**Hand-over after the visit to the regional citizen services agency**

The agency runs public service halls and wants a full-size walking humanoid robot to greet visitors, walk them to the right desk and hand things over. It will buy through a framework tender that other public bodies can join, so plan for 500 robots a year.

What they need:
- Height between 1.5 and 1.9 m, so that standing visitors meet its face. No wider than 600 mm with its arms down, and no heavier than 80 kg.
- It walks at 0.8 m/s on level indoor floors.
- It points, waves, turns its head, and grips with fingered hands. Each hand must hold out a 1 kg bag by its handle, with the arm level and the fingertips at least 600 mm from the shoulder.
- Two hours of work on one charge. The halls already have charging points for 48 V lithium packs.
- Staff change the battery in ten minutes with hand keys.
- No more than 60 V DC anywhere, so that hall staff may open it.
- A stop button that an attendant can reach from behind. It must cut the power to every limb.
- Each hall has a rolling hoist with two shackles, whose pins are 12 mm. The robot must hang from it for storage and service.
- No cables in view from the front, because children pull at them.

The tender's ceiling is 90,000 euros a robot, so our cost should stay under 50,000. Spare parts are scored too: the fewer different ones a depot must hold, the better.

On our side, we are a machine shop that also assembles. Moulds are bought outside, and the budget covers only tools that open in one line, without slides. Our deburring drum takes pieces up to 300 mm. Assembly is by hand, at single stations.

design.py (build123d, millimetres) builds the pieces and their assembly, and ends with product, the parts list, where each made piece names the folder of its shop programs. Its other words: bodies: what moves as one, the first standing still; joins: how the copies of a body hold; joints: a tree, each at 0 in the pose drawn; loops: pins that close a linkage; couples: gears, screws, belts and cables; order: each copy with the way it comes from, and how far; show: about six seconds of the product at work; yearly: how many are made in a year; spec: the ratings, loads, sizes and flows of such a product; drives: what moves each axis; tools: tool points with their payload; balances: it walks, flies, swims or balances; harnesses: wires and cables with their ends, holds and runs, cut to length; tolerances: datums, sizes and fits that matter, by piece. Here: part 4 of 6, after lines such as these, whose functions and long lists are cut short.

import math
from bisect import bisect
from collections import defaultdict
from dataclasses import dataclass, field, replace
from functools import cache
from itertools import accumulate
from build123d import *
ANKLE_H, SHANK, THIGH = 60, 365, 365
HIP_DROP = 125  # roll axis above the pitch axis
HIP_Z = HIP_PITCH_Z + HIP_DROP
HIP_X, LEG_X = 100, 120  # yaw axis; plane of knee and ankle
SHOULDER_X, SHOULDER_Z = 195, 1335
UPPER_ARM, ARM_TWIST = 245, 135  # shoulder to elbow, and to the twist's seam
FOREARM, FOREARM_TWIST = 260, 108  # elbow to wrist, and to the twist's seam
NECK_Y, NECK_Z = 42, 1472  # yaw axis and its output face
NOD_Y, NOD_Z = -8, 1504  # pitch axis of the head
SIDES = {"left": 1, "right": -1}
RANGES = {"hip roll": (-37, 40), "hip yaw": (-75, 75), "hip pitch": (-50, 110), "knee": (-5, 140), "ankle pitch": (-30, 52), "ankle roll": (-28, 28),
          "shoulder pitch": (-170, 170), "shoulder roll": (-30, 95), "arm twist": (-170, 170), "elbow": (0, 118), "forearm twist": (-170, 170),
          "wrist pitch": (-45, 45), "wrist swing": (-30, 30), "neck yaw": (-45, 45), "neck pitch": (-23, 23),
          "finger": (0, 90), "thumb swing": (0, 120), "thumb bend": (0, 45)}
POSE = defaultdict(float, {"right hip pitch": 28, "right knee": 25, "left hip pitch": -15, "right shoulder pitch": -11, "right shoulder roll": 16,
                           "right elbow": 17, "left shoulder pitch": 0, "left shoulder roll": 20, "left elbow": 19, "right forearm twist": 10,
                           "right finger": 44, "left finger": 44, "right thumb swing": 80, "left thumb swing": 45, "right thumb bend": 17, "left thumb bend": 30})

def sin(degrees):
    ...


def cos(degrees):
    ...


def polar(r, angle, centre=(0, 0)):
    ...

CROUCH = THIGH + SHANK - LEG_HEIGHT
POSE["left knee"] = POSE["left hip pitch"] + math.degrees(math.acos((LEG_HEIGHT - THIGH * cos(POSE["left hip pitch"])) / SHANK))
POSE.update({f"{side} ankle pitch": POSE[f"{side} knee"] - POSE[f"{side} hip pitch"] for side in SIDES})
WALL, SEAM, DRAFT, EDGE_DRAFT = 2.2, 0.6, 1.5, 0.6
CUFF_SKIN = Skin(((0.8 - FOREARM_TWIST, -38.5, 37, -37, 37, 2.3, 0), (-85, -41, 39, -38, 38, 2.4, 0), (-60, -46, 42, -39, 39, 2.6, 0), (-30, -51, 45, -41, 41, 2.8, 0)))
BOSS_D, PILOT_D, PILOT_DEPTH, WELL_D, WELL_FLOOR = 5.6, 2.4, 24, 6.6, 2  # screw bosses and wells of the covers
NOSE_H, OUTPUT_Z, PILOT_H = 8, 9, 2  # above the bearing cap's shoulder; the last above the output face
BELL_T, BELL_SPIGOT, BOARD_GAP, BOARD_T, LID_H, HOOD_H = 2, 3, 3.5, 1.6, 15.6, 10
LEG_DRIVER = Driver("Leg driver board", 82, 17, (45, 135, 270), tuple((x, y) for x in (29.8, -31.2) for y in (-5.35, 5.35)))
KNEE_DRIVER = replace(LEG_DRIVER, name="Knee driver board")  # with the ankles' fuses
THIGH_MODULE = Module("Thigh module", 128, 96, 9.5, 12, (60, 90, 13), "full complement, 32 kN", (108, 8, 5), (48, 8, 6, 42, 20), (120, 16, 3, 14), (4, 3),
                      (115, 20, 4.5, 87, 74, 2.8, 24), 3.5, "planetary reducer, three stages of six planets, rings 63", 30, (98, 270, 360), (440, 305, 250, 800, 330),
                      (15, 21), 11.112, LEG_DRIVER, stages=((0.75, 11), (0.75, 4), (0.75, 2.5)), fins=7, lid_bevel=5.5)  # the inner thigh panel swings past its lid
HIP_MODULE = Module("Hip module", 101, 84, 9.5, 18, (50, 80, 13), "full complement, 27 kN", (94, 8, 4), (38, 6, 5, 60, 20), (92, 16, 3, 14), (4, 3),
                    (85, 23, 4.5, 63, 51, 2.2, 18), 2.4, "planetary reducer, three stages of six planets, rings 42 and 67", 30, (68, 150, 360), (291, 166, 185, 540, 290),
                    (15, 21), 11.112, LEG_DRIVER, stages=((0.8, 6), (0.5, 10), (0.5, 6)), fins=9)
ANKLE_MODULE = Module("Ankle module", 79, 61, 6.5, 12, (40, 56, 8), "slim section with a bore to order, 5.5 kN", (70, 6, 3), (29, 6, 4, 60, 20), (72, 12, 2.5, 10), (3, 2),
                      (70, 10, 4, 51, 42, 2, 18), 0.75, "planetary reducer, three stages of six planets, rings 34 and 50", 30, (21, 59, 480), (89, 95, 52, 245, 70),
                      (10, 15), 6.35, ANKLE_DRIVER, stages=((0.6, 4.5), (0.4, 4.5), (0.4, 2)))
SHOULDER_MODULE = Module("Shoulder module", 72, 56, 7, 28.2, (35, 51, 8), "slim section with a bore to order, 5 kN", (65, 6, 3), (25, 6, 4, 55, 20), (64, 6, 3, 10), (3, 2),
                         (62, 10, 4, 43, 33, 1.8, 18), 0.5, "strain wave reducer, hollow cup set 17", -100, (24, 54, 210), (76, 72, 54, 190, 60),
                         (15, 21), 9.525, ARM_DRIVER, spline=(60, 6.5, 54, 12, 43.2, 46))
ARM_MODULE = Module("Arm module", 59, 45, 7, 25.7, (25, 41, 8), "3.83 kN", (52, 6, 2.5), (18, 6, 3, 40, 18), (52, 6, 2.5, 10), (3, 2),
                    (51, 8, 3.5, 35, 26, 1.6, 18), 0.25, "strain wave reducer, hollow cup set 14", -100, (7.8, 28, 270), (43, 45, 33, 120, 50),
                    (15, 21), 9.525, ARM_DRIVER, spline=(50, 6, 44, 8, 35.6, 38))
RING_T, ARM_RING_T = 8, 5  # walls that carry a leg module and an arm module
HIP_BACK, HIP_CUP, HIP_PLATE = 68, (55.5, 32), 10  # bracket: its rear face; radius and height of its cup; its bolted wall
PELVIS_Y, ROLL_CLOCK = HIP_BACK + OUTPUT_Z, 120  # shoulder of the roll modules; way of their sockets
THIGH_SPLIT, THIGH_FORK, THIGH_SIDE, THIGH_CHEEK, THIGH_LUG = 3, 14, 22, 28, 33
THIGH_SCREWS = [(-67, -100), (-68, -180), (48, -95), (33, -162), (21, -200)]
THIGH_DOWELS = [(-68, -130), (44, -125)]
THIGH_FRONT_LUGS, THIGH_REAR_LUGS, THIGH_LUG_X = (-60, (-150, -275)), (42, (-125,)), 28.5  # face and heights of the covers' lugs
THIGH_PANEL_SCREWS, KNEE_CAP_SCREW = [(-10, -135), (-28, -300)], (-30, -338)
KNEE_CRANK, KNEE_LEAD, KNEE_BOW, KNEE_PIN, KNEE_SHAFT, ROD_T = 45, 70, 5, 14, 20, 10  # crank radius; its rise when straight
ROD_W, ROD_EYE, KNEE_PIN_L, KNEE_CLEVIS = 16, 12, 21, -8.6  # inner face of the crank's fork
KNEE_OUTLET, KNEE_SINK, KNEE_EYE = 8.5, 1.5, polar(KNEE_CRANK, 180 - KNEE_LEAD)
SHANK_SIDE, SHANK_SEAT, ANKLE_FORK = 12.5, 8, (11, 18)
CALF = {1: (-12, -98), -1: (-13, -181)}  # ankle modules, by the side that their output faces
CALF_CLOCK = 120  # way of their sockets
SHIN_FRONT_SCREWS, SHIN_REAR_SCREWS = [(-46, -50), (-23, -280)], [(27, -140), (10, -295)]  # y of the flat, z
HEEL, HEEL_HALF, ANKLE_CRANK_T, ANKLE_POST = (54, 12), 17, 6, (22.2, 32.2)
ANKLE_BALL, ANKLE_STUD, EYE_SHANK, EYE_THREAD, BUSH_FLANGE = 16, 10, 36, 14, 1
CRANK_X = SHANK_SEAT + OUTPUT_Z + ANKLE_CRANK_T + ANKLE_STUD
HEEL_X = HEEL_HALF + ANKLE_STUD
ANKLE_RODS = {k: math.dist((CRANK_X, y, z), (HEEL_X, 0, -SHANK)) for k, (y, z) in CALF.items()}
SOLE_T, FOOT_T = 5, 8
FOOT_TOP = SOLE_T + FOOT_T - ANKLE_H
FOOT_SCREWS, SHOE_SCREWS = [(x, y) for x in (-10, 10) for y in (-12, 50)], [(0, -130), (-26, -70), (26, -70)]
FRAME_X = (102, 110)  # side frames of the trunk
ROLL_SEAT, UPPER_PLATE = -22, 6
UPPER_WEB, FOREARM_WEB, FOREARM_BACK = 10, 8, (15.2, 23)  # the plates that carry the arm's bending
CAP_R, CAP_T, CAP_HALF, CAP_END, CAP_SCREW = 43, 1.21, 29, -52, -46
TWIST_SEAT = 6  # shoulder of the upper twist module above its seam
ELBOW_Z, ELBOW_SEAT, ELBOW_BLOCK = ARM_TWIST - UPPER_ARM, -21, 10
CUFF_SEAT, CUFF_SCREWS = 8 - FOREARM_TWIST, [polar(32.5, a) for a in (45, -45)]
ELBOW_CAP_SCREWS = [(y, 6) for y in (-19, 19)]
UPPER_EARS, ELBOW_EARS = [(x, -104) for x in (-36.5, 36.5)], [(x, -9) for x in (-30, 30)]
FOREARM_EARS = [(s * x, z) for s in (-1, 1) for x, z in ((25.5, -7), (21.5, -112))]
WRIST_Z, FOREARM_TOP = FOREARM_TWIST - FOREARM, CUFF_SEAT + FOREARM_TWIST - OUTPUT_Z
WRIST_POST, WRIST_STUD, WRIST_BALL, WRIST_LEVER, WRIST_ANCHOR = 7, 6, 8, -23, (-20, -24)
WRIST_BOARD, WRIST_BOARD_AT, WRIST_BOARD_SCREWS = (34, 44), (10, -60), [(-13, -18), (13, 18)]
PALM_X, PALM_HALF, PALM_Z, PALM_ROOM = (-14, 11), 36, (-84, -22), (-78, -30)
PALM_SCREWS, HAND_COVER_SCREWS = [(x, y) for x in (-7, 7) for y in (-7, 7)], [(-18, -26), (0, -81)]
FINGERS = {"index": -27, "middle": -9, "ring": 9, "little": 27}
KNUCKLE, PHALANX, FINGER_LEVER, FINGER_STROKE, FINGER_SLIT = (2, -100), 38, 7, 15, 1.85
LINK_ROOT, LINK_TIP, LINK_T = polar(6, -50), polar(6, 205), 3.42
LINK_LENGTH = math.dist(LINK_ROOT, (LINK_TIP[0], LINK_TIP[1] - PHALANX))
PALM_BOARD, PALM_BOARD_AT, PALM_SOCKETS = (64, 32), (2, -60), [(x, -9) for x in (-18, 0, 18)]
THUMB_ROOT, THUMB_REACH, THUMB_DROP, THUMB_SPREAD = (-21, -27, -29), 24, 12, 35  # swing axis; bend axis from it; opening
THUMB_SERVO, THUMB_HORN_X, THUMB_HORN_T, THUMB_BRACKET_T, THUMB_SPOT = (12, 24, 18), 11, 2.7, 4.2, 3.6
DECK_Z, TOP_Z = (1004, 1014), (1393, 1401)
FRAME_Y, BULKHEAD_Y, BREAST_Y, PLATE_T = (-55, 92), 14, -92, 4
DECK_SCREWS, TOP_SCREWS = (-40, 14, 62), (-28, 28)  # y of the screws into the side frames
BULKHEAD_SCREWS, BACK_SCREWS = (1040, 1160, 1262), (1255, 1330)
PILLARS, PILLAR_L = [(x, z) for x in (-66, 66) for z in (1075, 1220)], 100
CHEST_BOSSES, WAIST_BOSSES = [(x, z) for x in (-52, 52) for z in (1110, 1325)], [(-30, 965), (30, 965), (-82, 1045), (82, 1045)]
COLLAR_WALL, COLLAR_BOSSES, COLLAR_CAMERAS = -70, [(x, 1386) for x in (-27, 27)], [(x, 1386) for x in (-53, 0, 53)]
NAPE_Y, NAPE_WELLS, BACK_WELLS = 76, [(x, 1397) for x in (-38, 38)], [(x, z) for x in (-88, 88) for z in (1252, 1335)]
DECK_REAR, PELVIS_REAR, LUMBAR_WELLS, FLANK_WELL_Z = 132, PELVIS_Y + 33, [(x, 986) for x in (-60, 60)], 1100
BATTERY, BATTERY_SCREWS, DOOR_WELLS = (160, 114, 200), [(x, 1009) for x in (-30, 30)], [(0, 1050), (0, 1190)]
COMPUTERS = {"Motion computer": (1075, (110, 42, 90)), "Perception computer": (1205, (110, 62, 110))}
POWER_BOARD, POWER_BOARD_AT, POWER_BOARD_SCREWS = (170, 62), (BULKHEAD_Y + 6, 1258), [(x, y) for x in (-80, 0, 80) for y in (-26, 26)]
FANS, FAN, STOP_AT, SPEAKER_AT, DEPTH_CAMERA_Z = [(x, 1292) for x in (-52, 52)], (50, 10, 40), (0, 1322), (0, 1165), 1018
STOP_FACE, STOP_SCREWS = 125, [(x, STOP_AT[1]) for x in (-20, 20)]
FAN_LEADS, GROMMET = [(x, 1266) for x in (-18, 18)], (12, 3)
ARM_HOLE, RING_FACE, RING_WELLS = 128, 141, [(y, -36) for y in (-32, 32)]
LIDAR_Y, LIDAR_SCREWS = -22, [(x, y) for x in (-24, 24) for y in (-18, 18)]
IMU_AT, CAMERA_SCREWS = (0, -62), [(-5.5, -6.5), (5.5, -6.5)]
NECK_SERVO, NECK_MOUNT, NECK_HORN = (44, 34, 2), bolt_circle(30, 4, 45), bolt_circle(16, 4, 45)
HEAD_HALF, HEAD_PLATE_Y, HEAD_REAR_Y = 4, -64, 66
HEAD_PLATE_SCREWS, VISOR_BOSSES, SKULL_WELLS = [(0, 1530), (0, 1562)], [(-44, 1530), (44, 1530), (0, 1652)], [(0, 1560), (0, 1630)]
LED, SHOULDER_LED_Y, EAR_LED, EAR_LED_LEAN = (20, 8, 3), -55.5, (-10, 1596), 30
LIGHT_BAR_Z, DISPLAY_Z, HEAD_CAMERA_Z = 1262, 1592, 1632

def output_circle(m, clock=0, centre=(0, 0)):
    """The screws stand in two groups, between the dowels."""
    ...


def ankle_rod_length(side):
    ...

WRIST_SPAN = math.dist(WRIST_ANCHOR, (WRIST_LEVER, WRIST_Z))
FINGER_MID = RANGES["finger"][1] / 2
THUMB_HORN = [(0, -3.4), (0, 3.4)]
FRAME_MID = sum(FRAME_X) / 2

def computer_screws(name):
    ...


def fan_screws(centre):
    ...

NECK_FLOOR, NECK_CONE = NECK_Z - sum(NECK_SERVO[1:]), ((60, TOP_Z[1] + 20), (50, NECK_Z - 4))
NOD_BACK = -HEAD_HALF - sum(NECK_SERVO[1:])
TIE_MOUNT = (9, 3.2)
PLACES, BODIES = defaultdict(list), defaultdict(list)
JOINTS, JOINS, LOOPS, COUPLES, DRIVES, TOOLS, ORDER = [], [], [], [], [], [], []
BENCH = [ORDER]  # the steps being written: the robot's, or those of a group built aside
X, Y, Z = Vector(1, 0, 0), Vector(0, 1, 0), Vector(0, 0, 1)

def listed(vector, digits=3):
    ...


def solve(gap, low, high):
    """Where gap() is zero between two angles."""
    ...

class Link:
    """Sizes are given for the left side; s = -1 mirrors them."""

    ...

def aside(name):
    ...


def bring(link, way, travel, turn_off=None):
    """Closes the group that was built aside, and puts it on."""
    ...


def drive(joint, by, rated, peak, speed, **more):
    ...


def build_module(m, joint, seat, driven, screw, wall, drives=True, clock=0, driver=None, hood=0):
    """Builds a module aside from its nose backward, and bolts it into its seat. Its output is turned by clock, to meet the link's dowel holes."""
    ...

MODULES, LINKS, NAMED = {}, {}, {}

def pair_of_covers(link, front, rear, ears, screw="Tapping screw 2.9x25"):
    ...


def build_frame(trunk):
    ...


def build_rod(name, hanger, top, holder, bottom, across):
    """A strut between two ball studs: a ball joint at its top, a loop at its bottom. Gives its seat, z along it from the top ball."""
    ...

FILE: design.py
def build_foot(side, shank):
    cross = shank.axis(side, "ankle pitch", "ankle cross", (0, 0, -SHANK), -X)
    foot = cross.side(SIDES[side]).axis(side, "ankle roll", "foot", (0, 0, 0), -Y).side(1)
    aside(f"{side} foot")
    plate = foot.fit("Foot plate")
    bracket = foot.fit("Ankle bracket", Z)
    foot.screws("Button screw M5x16", "z", FOOT_TOP - FOOT_T + 3, -1, FOOT_SCREWS)
    for s in (1, -1):
        foot.bush("Flanged bush 8x9.5", (0, s * ANKLE_POST[0], 0), Y * s, bracket, Z)
    block = cross.fit("Ankle cross", Z)
    for s in (1, -1):
        cross.pin("Ankle roll pin", (0, s * (ANKLE_POST[1] - 20), 0), Y * s, block, 60)
    foot.fit("Shoe", Z, 90)
    foot.screws("Tapping screw 2.9x13", "z", FOOT_TOP - FOOT_T + 3, -1, SHOE_SCREWS)
    foot.fit("Sole", -Z, 20, glue=plate)
    bring(shank, -Z, 40)
    for s in (1, -1):
        cross.pin("Ankle pitch pin", (s * (ANKLE_FORK[1] - 16), 0, 0), X * s, block, 17)
    return foot


def build_ankle_drives(side, shank, foot):
    rods = []
    for (s, (y, z)), level, kind, other in zip(CALF.items(), ("upper", "lower"), ("pitch", "roll"), ("roll", "pitch")):
        name, heel, arm = f"{side} {level} ankle crank", foot.point((s * HEEL_X, *HEEL)), math.hypot(*HEEL)
        tip = lambda angle: shank.point((s * CRANK_X, *polar(arm, angle, (y, z))))
        rise = solve(lambda angle: (tip(angle) - heel).length - ANKLE_RODS[s], -70, 70)
        crank = shank.joint(name, name, (0, y, z), X, rise - CALF_CLOCK)
        module = build_module(ANKLE_MODULE, name, shank.on((s * SHANK_SEAT, y, z), X * s, (0, *polar(1, CALF_CLOCK))), crank, "Cap screw M3x10", SHANK_SIDE - SHANK_SEAT, False)
        module.output.fit("Ankle crank", Z, 20, Pos(0, 0, OUTPUT_Z))
        module.bolt("Button screw M4x20", ANKLE_CRANK_T)
        rated, peak, speed = ANKLE_MODULE.rating
        share = 2 if kind == "pitch" else 2 * HEEL_X / arm  # both modules work each axis
        drive(f"{side} ankle {kind}", module.motor, round(rated * share), round(peak * share), speed, **{"with": f"{side} ankle {other}"})
        rods.append((s, f"{side} {level} ankle rod", crank, tip(rise), heel))
    NAMED[side, "leg built"] = BENCH[-1][-1]["put"][0]
    for joint in ("hip roll", "hip yaw", "hip pitch", "knee crank"):
        MODULES[f"{side} {joint}"].close(Y if joint == "hip pitch" else None)
    cover_shank(shank)
    for s, name, crank, top, heel in rods:
        rod, length = build_rod(name, crank, top, foot, heel, shank.way(X)), ANKLE_RODS[s]
        aside(rod.name)
        rod.fit(f"{'Long' if s > 0 else 'Short'} ankle rod", place=Pos(0, 0, -(length + ankle_rod_length(s)) / 2))
        for end, holder, ball in ((rod, crank, top), (rod.on((0, 0, -length), -Z, X), foot, heel)):
            end.fit("Lock nut", Z, 20, Pos(0, 0, -EYE_SHANK - 4))
            end.step([end.put("Ankle ball joint eye"), Link(holder.name, Plane(ball, z_dir=holder.way(X * s)).location).put("Ankle ball joint stud")], Z, 20)
        bring(shank, X * s, 30)


def build_leg(side, trunk):
    s = trunk.s
    hip = trunk.axis(side, "hip roll", "hip", (HIP_X, 0, HIP_Z), -Y)
    yoke = hip.axis(side, "hip yaw", "hip yoke", (0, 0, 0), Z)
    thigh = yoke.axis(side, "hip pitch", "thigh", (LEG_X - HIP_X, 0, -HIP_DROP), -X)
    shank = thigh.axis(side, "knee", "shank", (0, 0, -THIGH), X).side(1)
    crank = thigh.joint(f"{side} knee crank", f"{side} knee crank", (0, 0, 0), X, POSE[f"{side} knee"])
    rod = crank.joint(f"{side} knee rod", f"{side} knee rod", (0, *KNEE_EYE), X, -POSE[f"{side} knee"])
    LOOPS.append({"between": [rod.name, shank.name], "at": listed(shank.point((0, *KNEE_EYE))), "axis": listed(shank.way(X), 6)})
    LINKS.update({(side, "hip"): hip, (side, "yoke"): yoke, (side, "thigh"): thigh, (side, "shank"): shank})

    build_module(HIP_MODULE, f"{side} hip roll", trunk.on((HIP_X, PELVIS_Y, HIP_Z), -Y, (cos(ROLL_CLOCK), 0, sin(ROLL_CLOCK))), hip, "Button screw M4x12", RING_T - 3,
                 clock=-90 - s * (ROLL_CLOCK - 90))
    NAMED[side, "hip"] = hip.fit("Hip bracket", -Y)
    for k in (1, -1):
        hip.screws("Cap screw M5x25", "y", HIP_BACK - HIP_PLATE, -1, [c for c in output_circle(HIP_MODULE) if k * c[1] > 0], turn_off=Z * k)
    yaw = build_module(HIP_MODULE, f"{side} hip yaw", hip.on((0, 0, RING_T / 2), -Z, Y), yoke, "Button screw M4x12", RING_T - 3)
    NAMED[side, "yoke"] = yoke.on(x=X).fit("Hip yoke", -Z)
    yaw.bolt("Cap screw M5x25", HIP_PLATE)
    pitch = build_module(THIGH_MODULE, f"{side} hip pitch", yoke.on((-RING_T / 2, 0, -HIP_DROP), X, Z), thigh, "Button screw M5x12", RING_T - 3)
    inner = thigh.fit(thigh.handed("inner thigh half"), X)
    pitch.bolt("Button screw M6x20", 4)
    _, near = thigh.on((-THIGH_FORK, 0, -THIGH), -X).bearing("Knee bearing", -Z, 40, inner, runs=shank.name)

    aside(f"{side} outer thigh")
    NAMED[side, "thigh"] = outer = thigh.fit(thigh.handed("outer thigh half"))
    _, far = thigh.on((THIGH_FORK, 0, -THIGH), X).bearing("Knee bearing", -Z, 40, outer, runs=shank.name)
    for c in THIGH_DOWELS:
        thigh.pin("Dowel 5x16", (THIGH_SPLIT + 8, *c), -X, outer)
    knee = build_module(THIGH_MODULE, crank.name, thigh.on((THIGH_SIDE, 0, 0), -X, -Z), crank, "Button screw M5x12", RING_T - 3, False, s * (KNEE_LEAD - 90), KNEE_DRIVER)
    arm = crank.fit(crank.handed("knee crank"), -X, place=Rot(-KNEE_LEAD, 0, 0))
    knee.bolt("Button screw M6x20", 4)
    drive(f"{side} knee", knee.motor, *THIGH_MODULE.rating)  # the controller caps the rod's force at 10 kN: the peak holds from 17 to 123 degrees, 154 N m at 140
    aside(f"{side} shank")
    NAMED[side, "shank"] = frame = shank.fit("Shank")
    for k in (1, -1):
        shank.bush("Flanged bush 10x7", (k * ANKLE_FORK[0], 0, -SHANK), X * k, frame, -Z)
    aside(rod.name)
    bar = rod.fit("Knee rod")
    for z in (0, -THIGH):
        rod.side(1).pin("Plain bush 14x10", (-ROD_T / 2, 0, z), X, bar)
    bring(rod, Z, 40)
    shank.side(s).pin("Knee pin", (KNEE_PIN_L / 2, *KNEE_EYE), -X, frame)
    bring(thigh, -Z, 40, -X)
    crank.on((KNEE_CLEVIS + KNEE_PIN_L, *KNEE_EYE), -X).fit("Knee pin", Z, 30, glue=arm)  # slid in by hand, with retaining compound in the far cheek
    shaft = shank.on(z=X, x=-Z).fit("Knee shaft", -Z * s, 60, press=frame)
    JOINS.extend([bearing, shaft, "press"] for bearing in (near, far))
    bring(thigh, X, 60)
    thigh.screws("Cap screw M5x35", "x", -THIGH_SIDE, -1, THIGH_SCREWS, turn_off=-Y)
    build_ankle_drives(side, shank, build_foot(side, shank))
    cover_thigh(thigh)


def cover_shank(shank):
    shank.fit("Shin front cover", -Y, 80)
    for y, z in SHIN_FRONT_SCREWS:
        shank.screws("Tapping screw 2.9x13", "y", y + 4, 1, [(0, z)])
    shank.fit("Shin rear cover", Y, 80)
    for y, z in SHIN_REAR_SCREWS:
        shank.screws("Button screw M3x8", "y", y + WELL_FLOOR, 1, [(0, z)])


def cover_thigh(thigh):
    lugs = lambda heights: [(k * THIGH_LUG_X, z) for k in (1, -1) for z in heights]
    front = thigh.fit(thigh.handed("thigh front cover"), -Y, 100)
    thigh.screws("Tapping screw 2.9x13", "y", THIGH_FRONT_LUGS[0] + 4, 1, lugs(THIGH_FRONT_LUGS[1]))
    thigh.fit(thigh.handed("thigh rear cover"), Y, 100)
    thigh.screws("Button screw M3x8", "y", THIGH_REAR_LUGS[0] + WELL_FLOOR, 1, lugs(THIGH_REAR_LUGS[1]))
    thigh.fit(thigh.handed("inner thigh panel"), -X, 40)
    thigh.screws("Button screw M3x8", "x", -THIGH_SIDE - WELL_FLOOR, -1, THIGH_PANEL_SCREWS)
    thigh.fit(thigh.handed("knee cap"), X, 40)
    thigh.screws("Button screw M3x8", "x", THIGH_SIDE + WELL_FLOOR, 1, [KNEE_CAP_SCREW])
    thigh.fit(thigh.handed("hip pad"), X, 30, glue=front)


def build_finger(side, hand, finger, case):
    name, bend, y = f"{side} {finger} finger", POSE[f"{side} finger"], FINGERS[finger]
    root = hand.on((KNUCKLE[0], y, KNUCKLE[1]), Z, X)
    bone = root.joint(name, name, (0, 0, 0), Y, bend, RANGES["finger"])
    anchor = root.point((LINK_ROOT[0], 0, LINK_ROOT[1]))
    eye = lambda angle: (bone.frame * Pos(0, 0, -PHALANX) * Rot(0, angle, 0) * Pos(LINK_TIP[0], 0, LINK_TIP[1])).position
    curl = solve(lambda angle: (eye(angle) - anchor).length - LINK_LENGTH, -5, 110)
    tip = bone.joint(f"{name}tip", f"{name}tip", (0, 0, -PHALANX), Y, curl)
    along = (root.frame.inverse() * Pos(eye(curl))).position - Vector(LINK_ROOT[0], 0, LINK_ROOT[1])
    link = root.joint(f"{name} link", f"{name} link", (LINK_ROOT[0], 0, LINK_ROOT[1]), Y, math.degrees(math.atan2(-along.X, -along.Z)))
    drawn = FINGER_LEVER * math.tan(math.radians(bend - FINGER_MID))
    rod, stroke = Link(f"{name} rod", root.frame * Pos(-FINGER_LEVER, 0, drawn)), [round(k * FINGER_STROKE / 2 - drawn, 1) for k in (-1, 1)]
    JOINTS.append({"name": rod.name, "type": "slide", "on": hand.name, "moves": rod.name, "at": listed(rod.frame.position), "axis": listed(root.way(Z), 6), "range": stroke})
    LOOPS.append({"between": [link.name, tip.name], "at": listed(eye(curl)), "axis": listed(root.way(Y), 6)})
    LOOPS.append({"type": "slot", "between": [bone.name, rod.name], "at": listed(rod.frame.position), "axis": listed(root.way(Y), 6), "along": listed(bone.way((cos(FINGER_MID), 0, sin(FINGER_MID))), 6)})
    plunger = rod.fit("Finger actuator rod", -Z, 40)
    fork = root.fit("Knuckle", -Z, 30)
    hand.screws("Button screw M3x10", "z", PALM_Z[0] - 5, -1, [(6, y)])
    aside(name)
    phalanx = bone.fit("Finger phalanx")
    aside(tip.name)
    end = tip.fit("Fingertip")
    tip.on((-8.02, 0, -20), -X, Z).fit("Finger pad", Z, 10, glue=end)
    link.fit("Finger link", Z, 20)
    tip.pin("Finger pin 2x8", (LINK_TIP[0], -4, LINK_TIP[1]), Y, end)
    bring(bone, -Z, 55)
    bone.pin("Finger pin 2x16", (0, -8, -PHALANX), Y, phalanx)
    bring(root, -Z, 40)
    across = Y * hand.s
    rod.on(across * -8, across).fit("Finger drive pin", Z, 18, glue=plunger)
    for u, v in ((0, 0), LINK_ROOT):
        root.pin("Finger pin 2x16", Vector(u, 0, v) - across * 8, across, fork, 18)
    drive(name, (case, plunger), 0.5, 0.8, 110)


def thumb_servo(seat, turns, way):
    """A servo whose horn belongs to the body turns."""
    unit = seat.put("Thumb servo"), turns.put("Thumb servo horn")
    seat.step(unit, way, 30)
    return unit


def build_hand(side, hand):
    aside(f"{side} hand")
    NAMED[side, "palm"] = palm = hand.fit(hand.handed("palm"))
    cases = {}
    for finger, y in FINGERS.items():
        cases[finger] = hand.on((0, y, 0), Z, X).put("Finger actuator")
        BENCH[-1].append({"put": [cases[finger]], "path": [listed(hand.way(Z) * 11), listed(hand.way(X) * 30)]})
        JOINS.append([cases[finger], palm, "glue"])
    NAMED[side, "palm board"] = board = hand.on((PALM_BOARD_AT[0], 0, PALM_BOARD_AT[1]), X, Y * hand.s).fit("Palm board", Z, 20)
    for finger, case in cases.items():
        JOINS.append([board, case, "solder"])
        build_finger(side, hand, finger, case)
    base = hand.axis(side, "thumb swing", "thumb base", THUMB_ROOT, -Z)
    name = f"{side} thumb bend"
    thumb = base.joint(name, f"{side} thumb", (0, -THUMB_REACH, -THUMB_DROP), X, POSE[name] - THUMB_SPREAD, [end - THUMB_SPREAD for end in RANGES["thumb bend"]])
    swing = thumb_servo(hand.on(THUMB_ROOT, Z, Y), base.on(x=Y), Z)
    hand.screws("Cap screw M2x8", "z", THUMB_ROOT[2] - 7 - THUMB_SERVO[2], -1, [(THUMB_ROOT[0], THUMB_ROOT[1] + v) for v in (0, 13)])
    aside(thumb.name)
    thumb.fit(thumb.handed("thumb"))
    bend = thumb_servo(thumb.on((THUMB_HORN_X, 0, 0), X, -Z), base.on((THUMB_HORN_X, -THUMB_REACH, -THUMB_DROP), X, -Z), Z)
    thumb.screws("Cap screw M2x6", "x", -12, -1, [(0, 0), (0, -13)])
    base.fit(base.handed("thumb bracket"), X, 30)
    base.screws("Cap screw M2x6", "x", THUMB_HORN_X + THUMB_SPOT, 1, [(v - THUMB_REACH, -THUMB_DROP) for _, v in THUMB_HORN])
    bring(hand, Z, 20)
    base.screws("Cap screw M2x6", "z", THUMB_SPOT, 1, [(v, 0) for _, v in THUMB_HORN])
    drive(f"{side} thumb swing", swing, 0.4, 0.9, 150)
    drive(name, bend, 0.4, 0.9, 150)
    NAMED[side, "thumb servos"], LINKS[side, "thumb"] = (swing[0], bend[0]), thumb
    bring(hand, -Z, 30)
    hand.screws("Cap screw M3x14", "z", PALM_Z[1] + 6, 1, PALM_SCREWS)
    TOOLS.append({"on": palm, "at": listed(hand.point((PALM_X[0], 0, -75))), "payload_kg": 1})


def build_wrist(side, forearm, frame):
    cross = forearm.axis(side, "wrist pitch", "wrist cross", (0, 0, WRIST_Z), -X)
    LINKS[side, "hand"] = hand = cross.axis(side, "wrist swing", "hand", (0, 0, 0), -Y)
    aside(f"{side} wrist")
    NAMED[side, "wrist"] = yoke = hand.fit("Wrist yoke")
    build_hand(side, hand)
    cross.fit("Wrist cross", Z, 20)
    hand.pin("Pull dowel 4x35", (0, -18, 0), Y, yoke, 40)
    bring(forearm, -Z, 30)
    for (k, where), kind, other in zip(((1, "outer"), (-1, "inner")), ("pitch", "swing"), ("swing", "pitch")):
        forearm.pin("Pull dowel 5x10", (3 * k, 0, WRIST_Z), X * k, frame)
        x, name = k * (WRIST_POST + WRIST_STUD), f"{side} {where} wrist actuator"
        strut = build_rod(name, forearm, forearm.point((x, *WRIST_ANCHOR)), hand, hand.point((x, WRIST_LEVER, 0)), forearm.side(1).way(X))
        rod = Link(f"{name} rod", strut.frame * Pos(0, 0, -WRIST_SPAN))
        LOOPS[-1]["between"][0] = rod.name
        JOINTS.append({"name": rod.name, "type": "slide", "on": name, "moves": rod.name, "at": listed(strut.point((0, 0, -85))), "axis": listed(strut.way(Z), 6), "range": [-19, 19]})
        unit = [strut.put("Wrist actuator"), rod.put("Wrist actuator rod")]
        forearm.step(unit + [forearm.on((x, *WRIST_ANCHOR), X * k).put("Wrist ball stud"), hand.on((x, WRIST_LEVER, 0), X * k).put("Wrist ball stud")], X * k, 30)
        drive(f"{side} wrist {kind}", unit, *((4.6, 9.2) if k > 0 else (2.6, 5.2)), 180, **{"with": f"{side} wrist {other}"})
        LINKS[side, where], NAMED[side, where] = strut, unit[0]

def build_arm(side, trunk):
    shoulder = trunk.axis(side, "shoulder pitch", "shoulder", (SHOULDER_X, 0, SHOULDER_Z), -X)
    upper = shoulder.axis(side, "shoulder roll", "upper arm", (0, 0, 0), -Y)
    elbow = upper.axis(side, "arm twist", "elbow link", (0, 0, -ARM_TWIST), Z)
    cuff = elbow.axis(side, "elbow", "forearm link", (0, 0, ELBOW_Z), -X)
    forearm = cuff.axis(side, "forearm twist", "forearm", (0, 0, -FOREARM_TWIST), Z)
    LINKS.update({(side, "shoulder"): shoulder, (side, "upper"): upper, (side, "elbow"): elbow, (side, "cuff"): cuff, (side, "forearm"): forearm})

    module = build_module(SHOULDER_MODULE, f"{side} shoulder pitch", trunk.on((FRAME_X[0], 0, SHOULDER_Z), X, -Z), shoulder, "Cap screw M3x14", RING_T)
    flank = trunk.on((0, 0, SHOULDER_Z), Z, X)
    aside(f"{side} shoulder ring")
    bezel = flank.fit("Shoulder ring")
    NAMED[side, "lamp"] = trunk.on((RING_FACE - WALL, SHOULDER_LED_Y, SHOULDER_Z), -X, Z).fit("LED module", Z, 35, glue=bezel)
    bring(flank, X, 60)
    flank.screws("Button screw M3x8", "x", FRAME_X[1] + WELL_FLOOR, 1, RING_WELLS)
    flank.on((RING_FACE, 0, 0), X, -Y * trunk.s).fit("Shoulder light guide", Z, 10, glue=bezel)
    NAMED[side, "shoulder"] = shoulder.on(z=Z * trunk.s, x=X).fit("Shoulder link", X)
    module.bolt("Cap screw M4x20", UPPER_PLATE)
    module = build_module(SHOULDER_MODULE, f"{side} shoulder roll", shoulder.on((0, ROLL_SEAT, 0), -Y, -X), upper, "Cap screw M3x10", ARM_RING_T)
    shoulder.on(x=X).fit("Shoulder cap", X, 100)
    for k in (1, -1):
        shoulder.screws("Button screw M3x8", "z", k * (CAP_R + CAP_T), k, [(CAP_SCREW, 0)])
    NAMED[side, "upper"] = upper.fit("Upper arm link", -Y, 80)
    module.bolt("Cap screw M4x20", UPPER_PLATE)
    module = build_module(ARM_MODULE, f"{side} arm twist", upper.on((0, 0, TWIST_SEAT - ARM_TWIST), -Z, -Y), elbow, "Cap screw M2.5x10", ARM_RING_T)
    NAMED[side, "elbow"] = elbow.on(x=X).fit("Elbow link", -Z)
    module.bolt("Cap screw M3x25", ELBOW_BLOCK, 120)
    bend = build_module(ARM_MODULE, f"{side} elbow", elbow.on((ELBOW_SEAT, 0, ELBOW_Z), -X, Z), cuff, "Cap screw M2.5x10", ARM_RING_T, clock=90)
    bend.seat.fit("Elbow guard", -Z, 70, glue=bend.housing)
    aside(cuff.name)
    NAMED[side, "cuff"] = cuff.on(x=X).fit("Forearm link")
    module = build_module(ARM_MODULE, f"{side} forearm twist", cuff.on((0, 0, CUFF_SEAT), -Z, -X), forearm, "Cap screw M2.5x10", ARM_RING_T, hood=HOOD_H)
    bring(cuff, -X, 20)
    bend.bolt("Cap screw M3x20", ARM_RING_T)
    cuff.fit(cuff.handed("cuff"), -Z, 80)
    cuff.screws("Cap screw M2x6", "z", CUFF_SKIN.rows[0][0], -1, CUFF_SCREWS)
    NAMED[side, "forearm"] = frame = forearm.fit("Forearm frame", -Z)
    module.bolt("Cap screw M3x25", ELBOW_BLOCK, 3, X * trunk.s)
    posts = forearm.side(1).on((0, *WRIST_BOARD_AT), -Y, X)
    NAMED[side, "wrist board"] = posts.fit("Wrist board", Z, 50)
    posts.screws("Cap screw M2x6", "z", BOARD_T, 1, WRIST_BOARD_SCREWS)
    build_wrist(side, forearm, frame)


def cover_arm(side):
    upper, elbow, cuff, forearm, hand = (LINKS[side, name] for name in ("upper", "elbow", "cuff", "forearm", "hand"))
    pair_of_covers(upper, upper.handed("upper arm front cover"), upper.handed("upper arm rear cover"), UPPER_EARS)
    pair_of_covers(elbow, elbow.handed("elbow front cover"), elbow.handed("elbow rear cover"), ELBOW_EARS)
    cuff.on(x=X).fit("Elbow cap", -X, 20)
    cuff.screws("Button screw M3x8", "x", ELBOW_SEAT - OUTPUT_Z - FOREARM_WEB - WELL_FLOOR, -1, ELBOW_CAP_SCREWS, 12)
    pair_of_covers(forearm, "Forearm front cover", "Forearm rear cover", FOREARM_EARS)
    forearm.fit("Forearm pad", -Y, 20, glue=f"Forearm front cover-{len(PLACES['Forearm front cover'])}")
    hand.fit(hand.handed("hand cover"), X, 20)
    hand.screws("Button screw M3x8", "x", PALM_X[1] + WELL_FLOOR, 1, HAND_COVER_SCREWS)


def neck_servo(seat, turns, joint):
    unit = seat.put("Neck servo"), seat.carried(turns).put("Neck servo horn")
    seat.step(unit, Z, 40)
    drive(joint, unit, 3, 6, 180)
    NAMED[joint] = unit[0]


def build_head(trunk):
    LINKS["neck"] = neck = trunk.axis("", "neck yaw", "neck", (0, NECK_Y, NECK_Z), Z)
    neck.frame = neck.rest = trunk.frame
    LINKS["head"] = head = neck.axis("", "neck pitch", "head", (0, NOD_Y, NOD_Z), X)
    head.frame = head.rest = trunk.frame
    around = lambda centres, u, v: [(u + a, v + b) for a, b in centres]
    aside("neck and head")
    NAMED["top deck"] = trunk.fit("Top deck")
    for (x, z), piece in zip(COLLAR_CAMERAS, ("Fisheye camera", "Colour camera", "Fisheye camera")):
        NAMED["camera", x] = trunk.fit(piece, -Y, place=Pos(x, COLLAR_WALL, z))
        trunk.screws("Cap screw M2x8", "y", COLLAR_WALL + PLATE_T, 1, around(CAMERA_SCREWS, x, z))
    foot = Pos(0, LIDAR_Y, TOP_Z[1])
    trunk.step([trunk.put("Lidar", foot), trunk.put("Lidar window", foot)], Z, 30)
    trunk.screws("Cap screw M3x14", "z", TOP_Z[0], -1, around(LIDAR_SCREWS, 0, LIDAR_Y))
    trunk.fit("Neck column", Z, place=Pos(0, NECK_Y, 0))
    neck_servo(trunk.on((0, NECK_Y, NECK_Z)), neck, "neck yaw")
    trunk.screws("Cap screw M3x50", "z", TOP_Z[0], -1, around(NECK_MOUNT, 0, NECK_Y))
    neck.fit("Neck bracket", Z)
    neck.screws("Cap screw M3x10", "z", NECK_Z + 5, 1, around(NECK_HORN, 0, NECK_Y))
    neck_servo(neck.on((-HEAD_HALF, NOD_Y, NOD_Z), X), head, "neck pitch")
    neck.screws("Button screw M3x10", "x", NOD_BACK - 4, -1, around(NECK_MOUNT, NOD_Y, NOD_Z))
    keel = head.fit("Head keel", X)
    for side, s in SIDES.items():
        NAMED[side, "ear"] = head.side(s).on((HEAD_HALF, *EAR_LED), X, (0, *polar(1, EAR_LED_LEAN))).fit("LED module", Z, 10, glue=keel)
    head.screws("Cap screw M3x14", "x", HEAD_HALF, 1, around(NECK_HORN, NOD_Y, NOD_Z))
    head.fit("Face plate", -Y)
    front = HEAD_PLATE_Y - PLATE_T
    head.screws("Cap screw M3x10", "y", front, -1, HEAD_PLATE_SCREWS)
    for piece, x, z in (("Face display", 38, DISPLAY_Z), ("Head depth camera", 22.5, HEAD_CAMERA_Z)):
        head.fit(piece, -Y, place=Pos(0, front, z))
        head.screws("Cap screw M3x10", "y", HEAD_PLATE_Y, 1, [(x, z), (-x, z)])
    bring(trunk, Z, 60)
    trunk.screws("Button screw M4x16", "z", TOP_Z[1], 1, [(s * FRAME_MID, y) for s in (1, -1) for y in TOP_SCREWS])


def build_electronics(trunk):
    trunk.fit("Inertial unit", Z, 20, Pos(*IMU_AT, DECK_Z[1]))
    trunk.screws("Cap screw M3x10", "z", DECK_Z[1] + 3, 1, [(IMU_AT[0] + s * 15, IMU_AT[1]) for s in (1, -1)])
    for name in COMPUTERS:
        trunk.fit(name, -Y, 100)
        trunk.screws("Button screw M4x16", "y", BULKHEAD_Y, 1, computer_screws(name))
    posts = trunk.on((0, *POWER_BOARD_AT), Y, -X)
    posts.fit("Power board", Z, 100)
    posts.screws("Button screw M3x8", "z", BOARD_T, 1, POWER_BOARD_SCREWS)
    rear = FRAME_Y[1] + PLATE_T
    aside("back plate")
    plate = trunk.fit("Back plate")
    for x, z in FANS:
        trunk.fit("Fan", Y, place=Pos(x, rear, z))
        trunk.screws("Cap screw M3x14", "y", rear + FAN[1], 1, fan_screws((x, z)))
    for x, z in FAN_LEADS:
        trunk.on((x, FRAME_Y[1], z), Y).fit("Rubber grommet", -Z, 10, snap=plate)
    panel_face = trunk.on((STOP_AT[0], STOP_FACE, STOP_AT[1]), Y)
    aside("stop button")
    trunk.fit("Stop button bridge")
    panel_face.fit("Emergency stop button", Z)
    panel_face.fit("Stop button nut", -Z)
    bring(trunk, Y, 20)
    trunk.screws("Cap screw M3x14", "y", rear + 10, 1, STOP_SCREWS, 6)
    bring(trunk, Y, 60)
    trunk.screws("Button screw M4x12", "y", rear, 1, [(s * FRAME_MID, z) for s in (1, -1) for z in BACK_SCREWS])


def cover_trunk(trunk):
    front, head = BREAST_Y - PLATE_T, LINKS["head"]
    aside("breast")
    plate = trunk.fit("Breast plate")
    trunk.step([trunk.on((x, BREAST_Y, z), Y).put("Pillar") for x, z in PILLARS], Y, 20)
    trunk.screws("Button screw M4x12", "y", front, -1, PILLARS)
    trunk.fit("Speaker", -Y, place=Pos(SPEAKER_AT[0], front, SPEAKER_AT[1]))
    trunk.screws("Button screw M3x6", "y", front - 2, -1, [(s * 28, SPEAKER_AT[1]) for s in (1, -1)])
    trunk.fit("Waist depth camera", -Y, place=Pos(0, front, DEPTH_CAMERA_Z))
    trunk.screws("Button screw M3x10", "y", BREAST_Y, 1, [(s * 22.5, DEPTH_CAMERA_Z + 4) for s in (1, -1)])
    trunk.fit("Light bar", -Y, place=Pos(0, front, LIGHT_BAR_Z), glue=plate)
    aside("chest")
    chest = trunk.fit("Chest cover")
    trunk.fit("Chest light guide", Y, 10, glue=chest)
    for s in SIDES.values():
        trunk.side(s).fit(trunk.side(s).handed("flank vent"), X, 20, glue=chest)
    bring(trunk, -Y, 150)
    trunk.fit("Sensor bezel", -Y, glue=trunk.fit("Waist cover", -Y, 150))
    trunk.screws("Tapping screw 2.9x13", "y", BREAST_Y, 1, CHEST_BOSSES + WAIST_BOSSES)
    bring(trunk, -Y, 150)
    trunk.screws("Button screw M4x16", "y", BULKHEAD_Y, 1, PILLARS)
    trunk.fit("Collar", -Y, 100)
    trunk.screws("Tapping screw 2.9x13", "y", COLLAR_WALL + PLATE_T, 1, COLLAR_BOSSES)
    trunk.fit("Battery", Y, 140)
    trunk.screws("Button screw M5x12", "y", DECK_REAR + 4, 1, BATTERY_SCREWS)
    for piece, seats in (("Lumbar cover", ((PELVIS_REAR, LUMBAR_WELLS), (FRAME_Y[1], [(s * FRAME_MID, FLANK_WELL_Z) for s in (1, -1)]))),
                         ("Back cover", ((FRAME_Y[1] + PLATE_T, BACK_WELLS),)), ("Nape cover", ((NAPE_Y, NAPE_WELLS),))):
        trunk.fit(piece, Y, 160)
        for y, centres in seats:
            trunk.screws("Button screw M3x6" if centres is BACK_WELLS else "Button screw M3x8", "y", y + WELL_FLOOR, 1, centres)
    trunk.fit("Battery door", Y)
    trunk.screws("Button screw M3x8", "y", DECK_REAR + 4 + WELL_FLOOR, 1, DOOR_WELLS)
    visor = head.fit("Visor window", -Y, 120)
    head.screws("Tapping screw 2.9x13", "y", HEAD_PLATE_Y, 1, VISOR_BOSSES)
    for s in SIDES.values():
        head.side(s).fit(head.side(s).handed("ear light"), X, 20, glue=visor)
    head.fit("Head shell", Y, 120)
    head.screws("Button screw M3x8", "y", HEAD_REAR_Y + WELL_FLOOR, 1, SKULL_WELLS)


def build_robot():
    LINKS["trunk"] = trunk = Link("trunk", Pos(0, 0, -CROUCH))
    NAMED["pelvis"] = trunk.fit("Pelvis")
    for side, s in SIDES.items():
        build_leg(side, trunk.side(s))
    build_frame(trunk)
    for side, s in SIDES.items():
        build_arm(side, trunk.side(s))
        cover_arm(side)
    build_head(trunk)
    build_electronics(trunk)
    cover_trunk(trunk)


build_robot()


# ================================================================ wiring
# Rails. VBAT: battery, 48 V, 7 A in walking, behind the pack's fuse and its precharging main switch, which the button in the door works; the pack is
#   charged through the socket beside it. VBAT feeds both computers (3 A fuses) and the 12 V converter for fans and light bar (1 A fuse).
#   +48V: VBAT behind the power board's soft-starting switch, which the stop button opens; a chopper holds it under 60 V. Its slow fuses are 12 A a leg,
#   3 A an arm and 2 A for the neck; the knee's board fuses each ankle with 5 A.
#   +12V: made from +48V on each wrist board, fused 1.25 A a wrist actuator and 2 A for the hand. +5V: from the computers' ports.
# Each limb is one chain of power and CAN FD, from board to board through the modules' hollow shafts. Each driver board takes its motor's
# three leads and reads both encoder wheels. Cameras, lidar, display, speaker and shoulder lights hang on the perception computer; the inertial unit,
# the limbs' buses and the pack's on the motion computer. No joint has a brake: without power the robot hangs by the two hoist eyes of its side frames.
# The wires' amperes are lasting currents; the controller lets a leg draw 30 A for under a second, on two wires a pole, and an arm 6 A
HARNESSES, MARKED = [], {"keyed": "numbered marker sleeve"}
FREE_LENGTHS = {
    "leg feed": [115, 135, 75, 185],
    "hip roll to yaw": [185],
    "hip yaw to pitch": [160, 46],
    "hip pitch to knee": [192],
    "knee to ankle": [130, 155, 240, 45, 165],
    "arm feed": [90],
    "shoulder pitch to roll": [215],
    "shoulder roll to twist": [200],
    "arm twist to elbow": [155, 70],
    "elbow to forearm twist": [175],
    "forearm twist to wrist": [140],
    "outer wrist actuator": [45],
    "inner wrist actuator": [45],
    "hand": [150],
    "thumb swing": [80],
    "thumb bend": [155],
    "battery": [135],
    "battery bus": [65, 150],
    "motion computer": [160, 75],
    "buses": [115, 125],
    "perception computer": [150],
    "network": [105],
    "inertial unit": [100],
    "stop button": [80, 35],
    "fan 1": [110],
    "fan 2": [110],
    "collar camera at -53": [150],
    "collar camera at 0": [140],
    "collar camera at 53": [150],
    "lidar": [230],
    "shoulder light": [90, 65],
    "ear light": [55],
    "head": [230, 160, 135, 100],
    "neck": [90, 80, 110, 95],
    "speaker": [130],
    "waist camera": [195],
    "light bar": [200],
}


def at(link, *points):
    return [listed(link.point(p), 1) for p in points]


def socket(board, ref, **more):
    return {"board": board, "ref": ref, **MARKED, **more}


def port(link, copy, by, mouth, out, row):
    return {"on": copy, "by": by, "at": listed(link.point(mouth), 2), "out": listed(link.way(out)), "row": listed(link.way(row))}


def follow(steps, host, step):
    """Puts a step right after the one that brings its host."""
    for k, other in enumerate(steps):
        if host in other.get("put", ()):
            return steps.insert(k + 1, step)
        follow(other.get("steps", []), host, step)


def tie(link, host, foot, up, along, after=None, bundle=4.4):
    """A cable tie on a mount that is stuck onto its host."""
    seat = link.on(foot, up, along)
    mount = seat.fit("Cable tie mount", Z, 5, glue=host)
    follow(ORDER, after or host, ORDER.pop())
    return {"tie": mount, "at": listed(seat.point((0, 0, TIE_MOUNT[1] + bundle / 2)), 2), "along": listed(seat.way(X))}


def cores(nets, size, amps, to="b", pins=None):
    """Power wires from end a, and a twisted pair for each two signals; the pins at the other end are in the order of the nets."""
    ways = [(net, pin, k) for k, (net, pin) in enumerate(zip(nets.split(), pins or range(1, 11)), 1)]
    signals = [way for way in ways if way[0] not in ("GND", "STOP") and "+" not in way[0]]
    wires = [[net, f"a.{pin}", f"{to}.{k}", f"AWG{size} PTFE {'black' if net == 'GND' else 'red'}", amps] for net, pin, k in ways if (net, pin, k) not in signals]
    return wires + [{"kind": "2x0.08 twisted pair, PTFE, fine-stranded robot cable", "d": 1.6, "from": "a", "to": to,
                     "cores": [[net, str(pin), str(k), colour, 0.05] for (net, pin, k), colour in zip(pair, ("yellow", "green"))]} for pair in zip(signals[::2], signals[1::2])]


def strands(nets, size, amps):
    """Single fine wires, which are twisted together where a cable would be too stiff."""
    return [[net, f"a.{k}", f"b.{k}", f"AWG{size if k < 3 else 28} PTFE {colour}", amps if k < 3 else 0.05] for k, (net, colour) in enumerate(zip(nets.split(), ("red", "black", "yellow", "green")), 1)]


def screened(nets, amps, to="b", first=1):
    """A supply and one or two twisted pairs under one screen."""
    leads = [[net, str(first + k), str(1 + k), colour, amps if k < 2 else 0.02] for k, (net, colour) in enumerate(zip(nets.split(), ("red", "black", "green", "white", "blue", "yellow")))]
    return [{"kind": f"{len(leads)}x0.08 screened twisted pair robot cable", "d": 2.8 if len(leads) == 4 else 3.4, "from": "a", "to": to, "cores": leads}]


def harness(name, after, wires, *ways, cover=None):
    """Each way lists ends, holds and points in turn; a further way starts at a hold of the first. The ends are a, b, c."""
    ends, holds, runs, lengths = {}, {}, [], iter(FREE_LENGTHS[name.removeprefix("left ").removeprefix("right ")])
    for way in ways:
        run, points = [], []
        for stop in way:
            if isinstance(stop, list):
                points.append(stop)
                continue
            known = holds if "along" in stop else ends
            key = next((key for key, other in known.items() if other is stop), f"t{len(holds) + 1}" if known is holds else "abc"[len(ends)])
            known[key], run, points = stop, run + ([next(lengths)] if run else []) + points + [key], []
        runs.append({"via": run, "cover": cover} if cover else run)
    HARNESSES.append({"name": name, "after": after, "ends": ends, "holds": holds, "runs": runs,
                      "wires": [wire for wire in wires if isinstance(wire, list)], "cables": [wire for wire in wires if isinstance(wire, dict)]})


def out_of(module, wall):
    """From a module's second socket through its hollow shaft and the link on its output."""
    top = module.m.board_z - BOARD_T
    turn = [(-12, 0, top - 4), (-4.5, 0, top - 3.2), (-0.5, 0, top + 3)] if module.m.driver is LEG_DRIVER else [(-13.5, 0, top - 15), (-7.7, 0, top - 17.5), (-2, 0, top - 15), (0, 0, top - 5)]
    return [socket(module.board, "J2"), *at(module.seat, *turn, (0, 0, module.m.end + 4), (0, 0, -10), (0, 0, OUTPUT_Z + wall))]


def into(module, ref="J1"):
    return socket(module.board, ref, fitted_in_place=True)


def wire_leg(side, trunk):
    roll, yaw, pitch, knee, upper, lower = (MODULES[f"{side} {name}"] for name in ("hip roll", "hip yaw", "hip pitch", "knee crank", "upper ankle crank", "lower ankle crank"))
    hip, yoke, thigh, shank = (LINKS[side, name] for name in ("hip", "yoke", "thigh", "shank"))
    bus, after, k = cores("+48V +48V GND GND CANH CANL", 18, 3), NAMED[side, "leg built"], 1 + (trunk.s < 0)
    harness(f"{side} leg feed", "Power board-1", cores(f"OUT{k}>+48V OUT{k}>+48V GND GND CAN{k}H>CANH CAN{k}L>CANL", 18, 3),
            [socket("Power board-1", f"J{1 + k}"), *at(trunk, (66, 52, 1235), (88, 56, 1222), (96, 46, 1190)), tie(trunk, NAMED[side, "frame"], (FRAME_X[0], 44, 1159), -X, -Z, "Bulkhead-1"),
             tie(trunk, NAMED[side, "frame"], (FRAME_X[0], 46, 1028), -X, -Z, "Bulkhead-1"), *at(trunk, (91, 52, 1003), (78, 62, 991)), tie(trunk, "Pelvis-1", (58, PELVIS_Y - RING_T, 992), -Y, -X),
             *at(trunk, (30, 62, 980), (17, 70, 960), (22, 105, 960), (45, 134, 968), (70, 139, 964)), into(roll)], cover="braid")
    harness(f"{side} hip roll to yaw", after, bus, [*out_of(roll, 6), *at(hip, (2, 54.5, 5), (9, 54, 16), (7, 54, 29), (0, 54, 46), (0, 54, 62)), into(yaw)])
    harness(f"{side} hip yaw to pitch", after, bus,
            [*out_of(yaw, 12), *at(yoke, (-7, 0, -33), (-14, 0, -50)), tie(yoke, pitch.housing, (-32, 0, THIGH_MODULE.d / 2 - HIP_DROP), Z, -X),
             *at(yoke, (-48, 0, -59), (-57, 0, -70)), into(pitch)])
    harness(f"{side} hip pitch to knee", after, bus, [*out_of(pitch, 7), *out_of(knee, 7)[:0:-1], into(knee, "J2")])
    fork, outer = tie(shank, NAMED[side, "shank"], (-SHANK_SIDE, -32, -47), -X, -Z), NAMED[side, "thigh"]
    harness(f"{side} knee to ankle", after, cores("ANKLE1>+48V GND CANH CANL", 20, 1.5, "b", (1, 3, 5, 6)) + cores("ANKLE2>+48V GND CANH CANL", 20, 1.5, "c", (2, 4, 5, 6)),
            [into(knee), *at(thigh, (74, 0, -64), (50, 0, -86), (28, 0, -108)), tie(thigh, outer, (THIGH_SIDE, 0, -145), X, -Z), tie(thigh, outer, (THIGH_SIDE, -8, -290), X, -Z),
             *at(thigh, (34, -2, -335), (36, 0, -357), (27, 0, -THIGH), (2, 0, -THIGH)), *at(shank, (0, 0, -9), (0, -8, -32), (0, -40, -36), (-4, -53, -30), (-15, -52, -28), (-17.5, -36, -33)), fork,
             *at(shank, (-24, -32, -59), (-33, -29, -66)), into(upper)],
            [fork, *at(shank, (-17, -42, -63), (-17, -54, -82), (-15, -58, -100), (-8, -59.5, -112), (8, -59.5, -122), (20, -55, -130), (32, -33, -146)), into(lower)])


def wire_arm(side, trunk):
    pitch, roll, twist, bend, turn = (MODULES[f"{side} {name}"] for name in ("shoulder pitch", "shoulder roll", "arm twist", "elbow", "forearm twist"))
    shoulder, upper, elbow, cuff, forearm, hand, thumb = (LINKS[side, name] for name in ("shoulder", "upper", "elbow", "cuff", "forearm", "hand", "thumb"))
    bus, k, wrist, palm, after = cores("+48V GND CANH CANL", 24, 1), 3 + (trunk.s < 0), NAMED[side, "wrist board"], NAMED[side, "palm board"], NAMED[side, "inner"]
    harness(f"{side} arm feed", "Power board-1", cores(f"OUT{k}>+48V GND CAN{k}H>CANH CAN{k}L>CANL", 24, 1),
            [socket("Power board-1", f"J{1 + k}"), *at(trunk, (33, 42, 1288), (26, 32, 1308), (21, 10, 1316), (28, 0, 1316.4)), socket(pitch.board, "J1")])
    harness(f"{side} shoulder pitch to roll", f"@{side} shoulder roll module", bus, [*out_of(pitch, 8), *at(shoulder, (-56, 8, 0), (-43, 24, 0), (-36, 41, 0), (-25, 50, 0)), into(roll)])
    harness(f"{side} shoulder roll to twist", f"@{side} arm twist module", bus,
            [*out_of(roll, 6), *at(upper, (0, -47, -8), (0, -46, -28), (0, -35, -46), (0, -21, -57)), into(twist)])
    harness(f"{side} arm twist to elbow", f"Elbow guard-{k - 2}", bus,
            [*out_of(twist, 12), *at(elbow, (3, 0, -35)), tie(elbow, NAMED[side, "elbow"], (18.5, 0, ELBOW_Z + 62), Z, X), *at(elbow, (31, 0, -46), (38, 0, -60), (45, 0, -82), (43, 0, -90)), into(bend)])
    harness(f"{side} elbow to forearm twist", "@" + cuff.name, bus,
            [*out_of(bend, 4), *at(cuff, (-42, 0, -8), (-40, 0, -25), (-32, 0, -36), (-22, 0, -35)), into(turn)])
    harness(f"{side} forearm twist to wrist", f"@{side} forearm twist module", bus, [*out_of(turn, 12), socket(wrist, "J1", fitted_in_place=True, after=wrist)])
    thin = strands("+12V GND CANH CANL", 26, 0.3)
    for where, s in (("outer", trunk.s), ("inner", -trunk.s)):
        k = 3 + (s > 0)
        harness(f"{side} {where} wrist actuator", after, cores(f"OUT{k}>+12V GND CANH CANL", 28, 0.8),
                [socket(wrist, f"J{k}"), *at(forearm.side(1), (s * 16, -5, -62), (s * 21, -3, -53), (s * 16, -4, -45)), port(LINKS[side, where], NAMED[side, where], "lead", (0, 8.5, -18), Y, X)])
    harness(f"{side} hand", after, strands("OUT2>+12V GND CANH CANL", 26, 1.8),
            [socket(wrist, "J2", fitted_in_place=True), *at(forearm, (0, 4, -104), (0, 4, -121), (2, 18, -134)),
             *at(hand, (6, 26, 0), (7, 21, -18), (7, 18.5, -30), (7, 18, -52)), socket(palm, "J3" if trunk.s > 0 else "J1")], cover="twisted")
    swing, curl = NAMED[side, "thumb servos"]
    harness(f"{side} thumb swing", after, thin,
            [socket(palm, "J2", fitted_in_place=True), *at(hand, (7, 2, -52), (6, 10, -38), (-4, 11, -35), (-14, 11, -35), (-21, 4, -38)), port(hand, swing, "lead", (-21, -9, -42), Y, X)], cover="twisted")
    harness(f"{side} thumb bend", after, thin,
            [socket(palm, "J1" if trunk.s > 0 else "J3", fitted_in_place=True), *at(hand, (7, -18, -52), (7, -8, -36), (4, 4, -36), (-6, 9, -37), (-16, 9, -36), (-26, 0, -24), (-32, -22, -20)),
             *at(thumb, (4, 2, 22)), port(thumb, curl, "lead", (4, 0, 6), Z, Y)], cover="twisted")


def column_tie(trunk, angle, **more):
    """Halfway up the neck's cone."""
    low, high = (Vector(*polar(d / 2, angle, (0, NECK_Y)), z) for d, z in NECK_CONE)
    return tie(trunk, "Neck column-1", (low + high) / 2, Vector(*polar(1, angle + 90)).cross(high - low), high - low, **more)
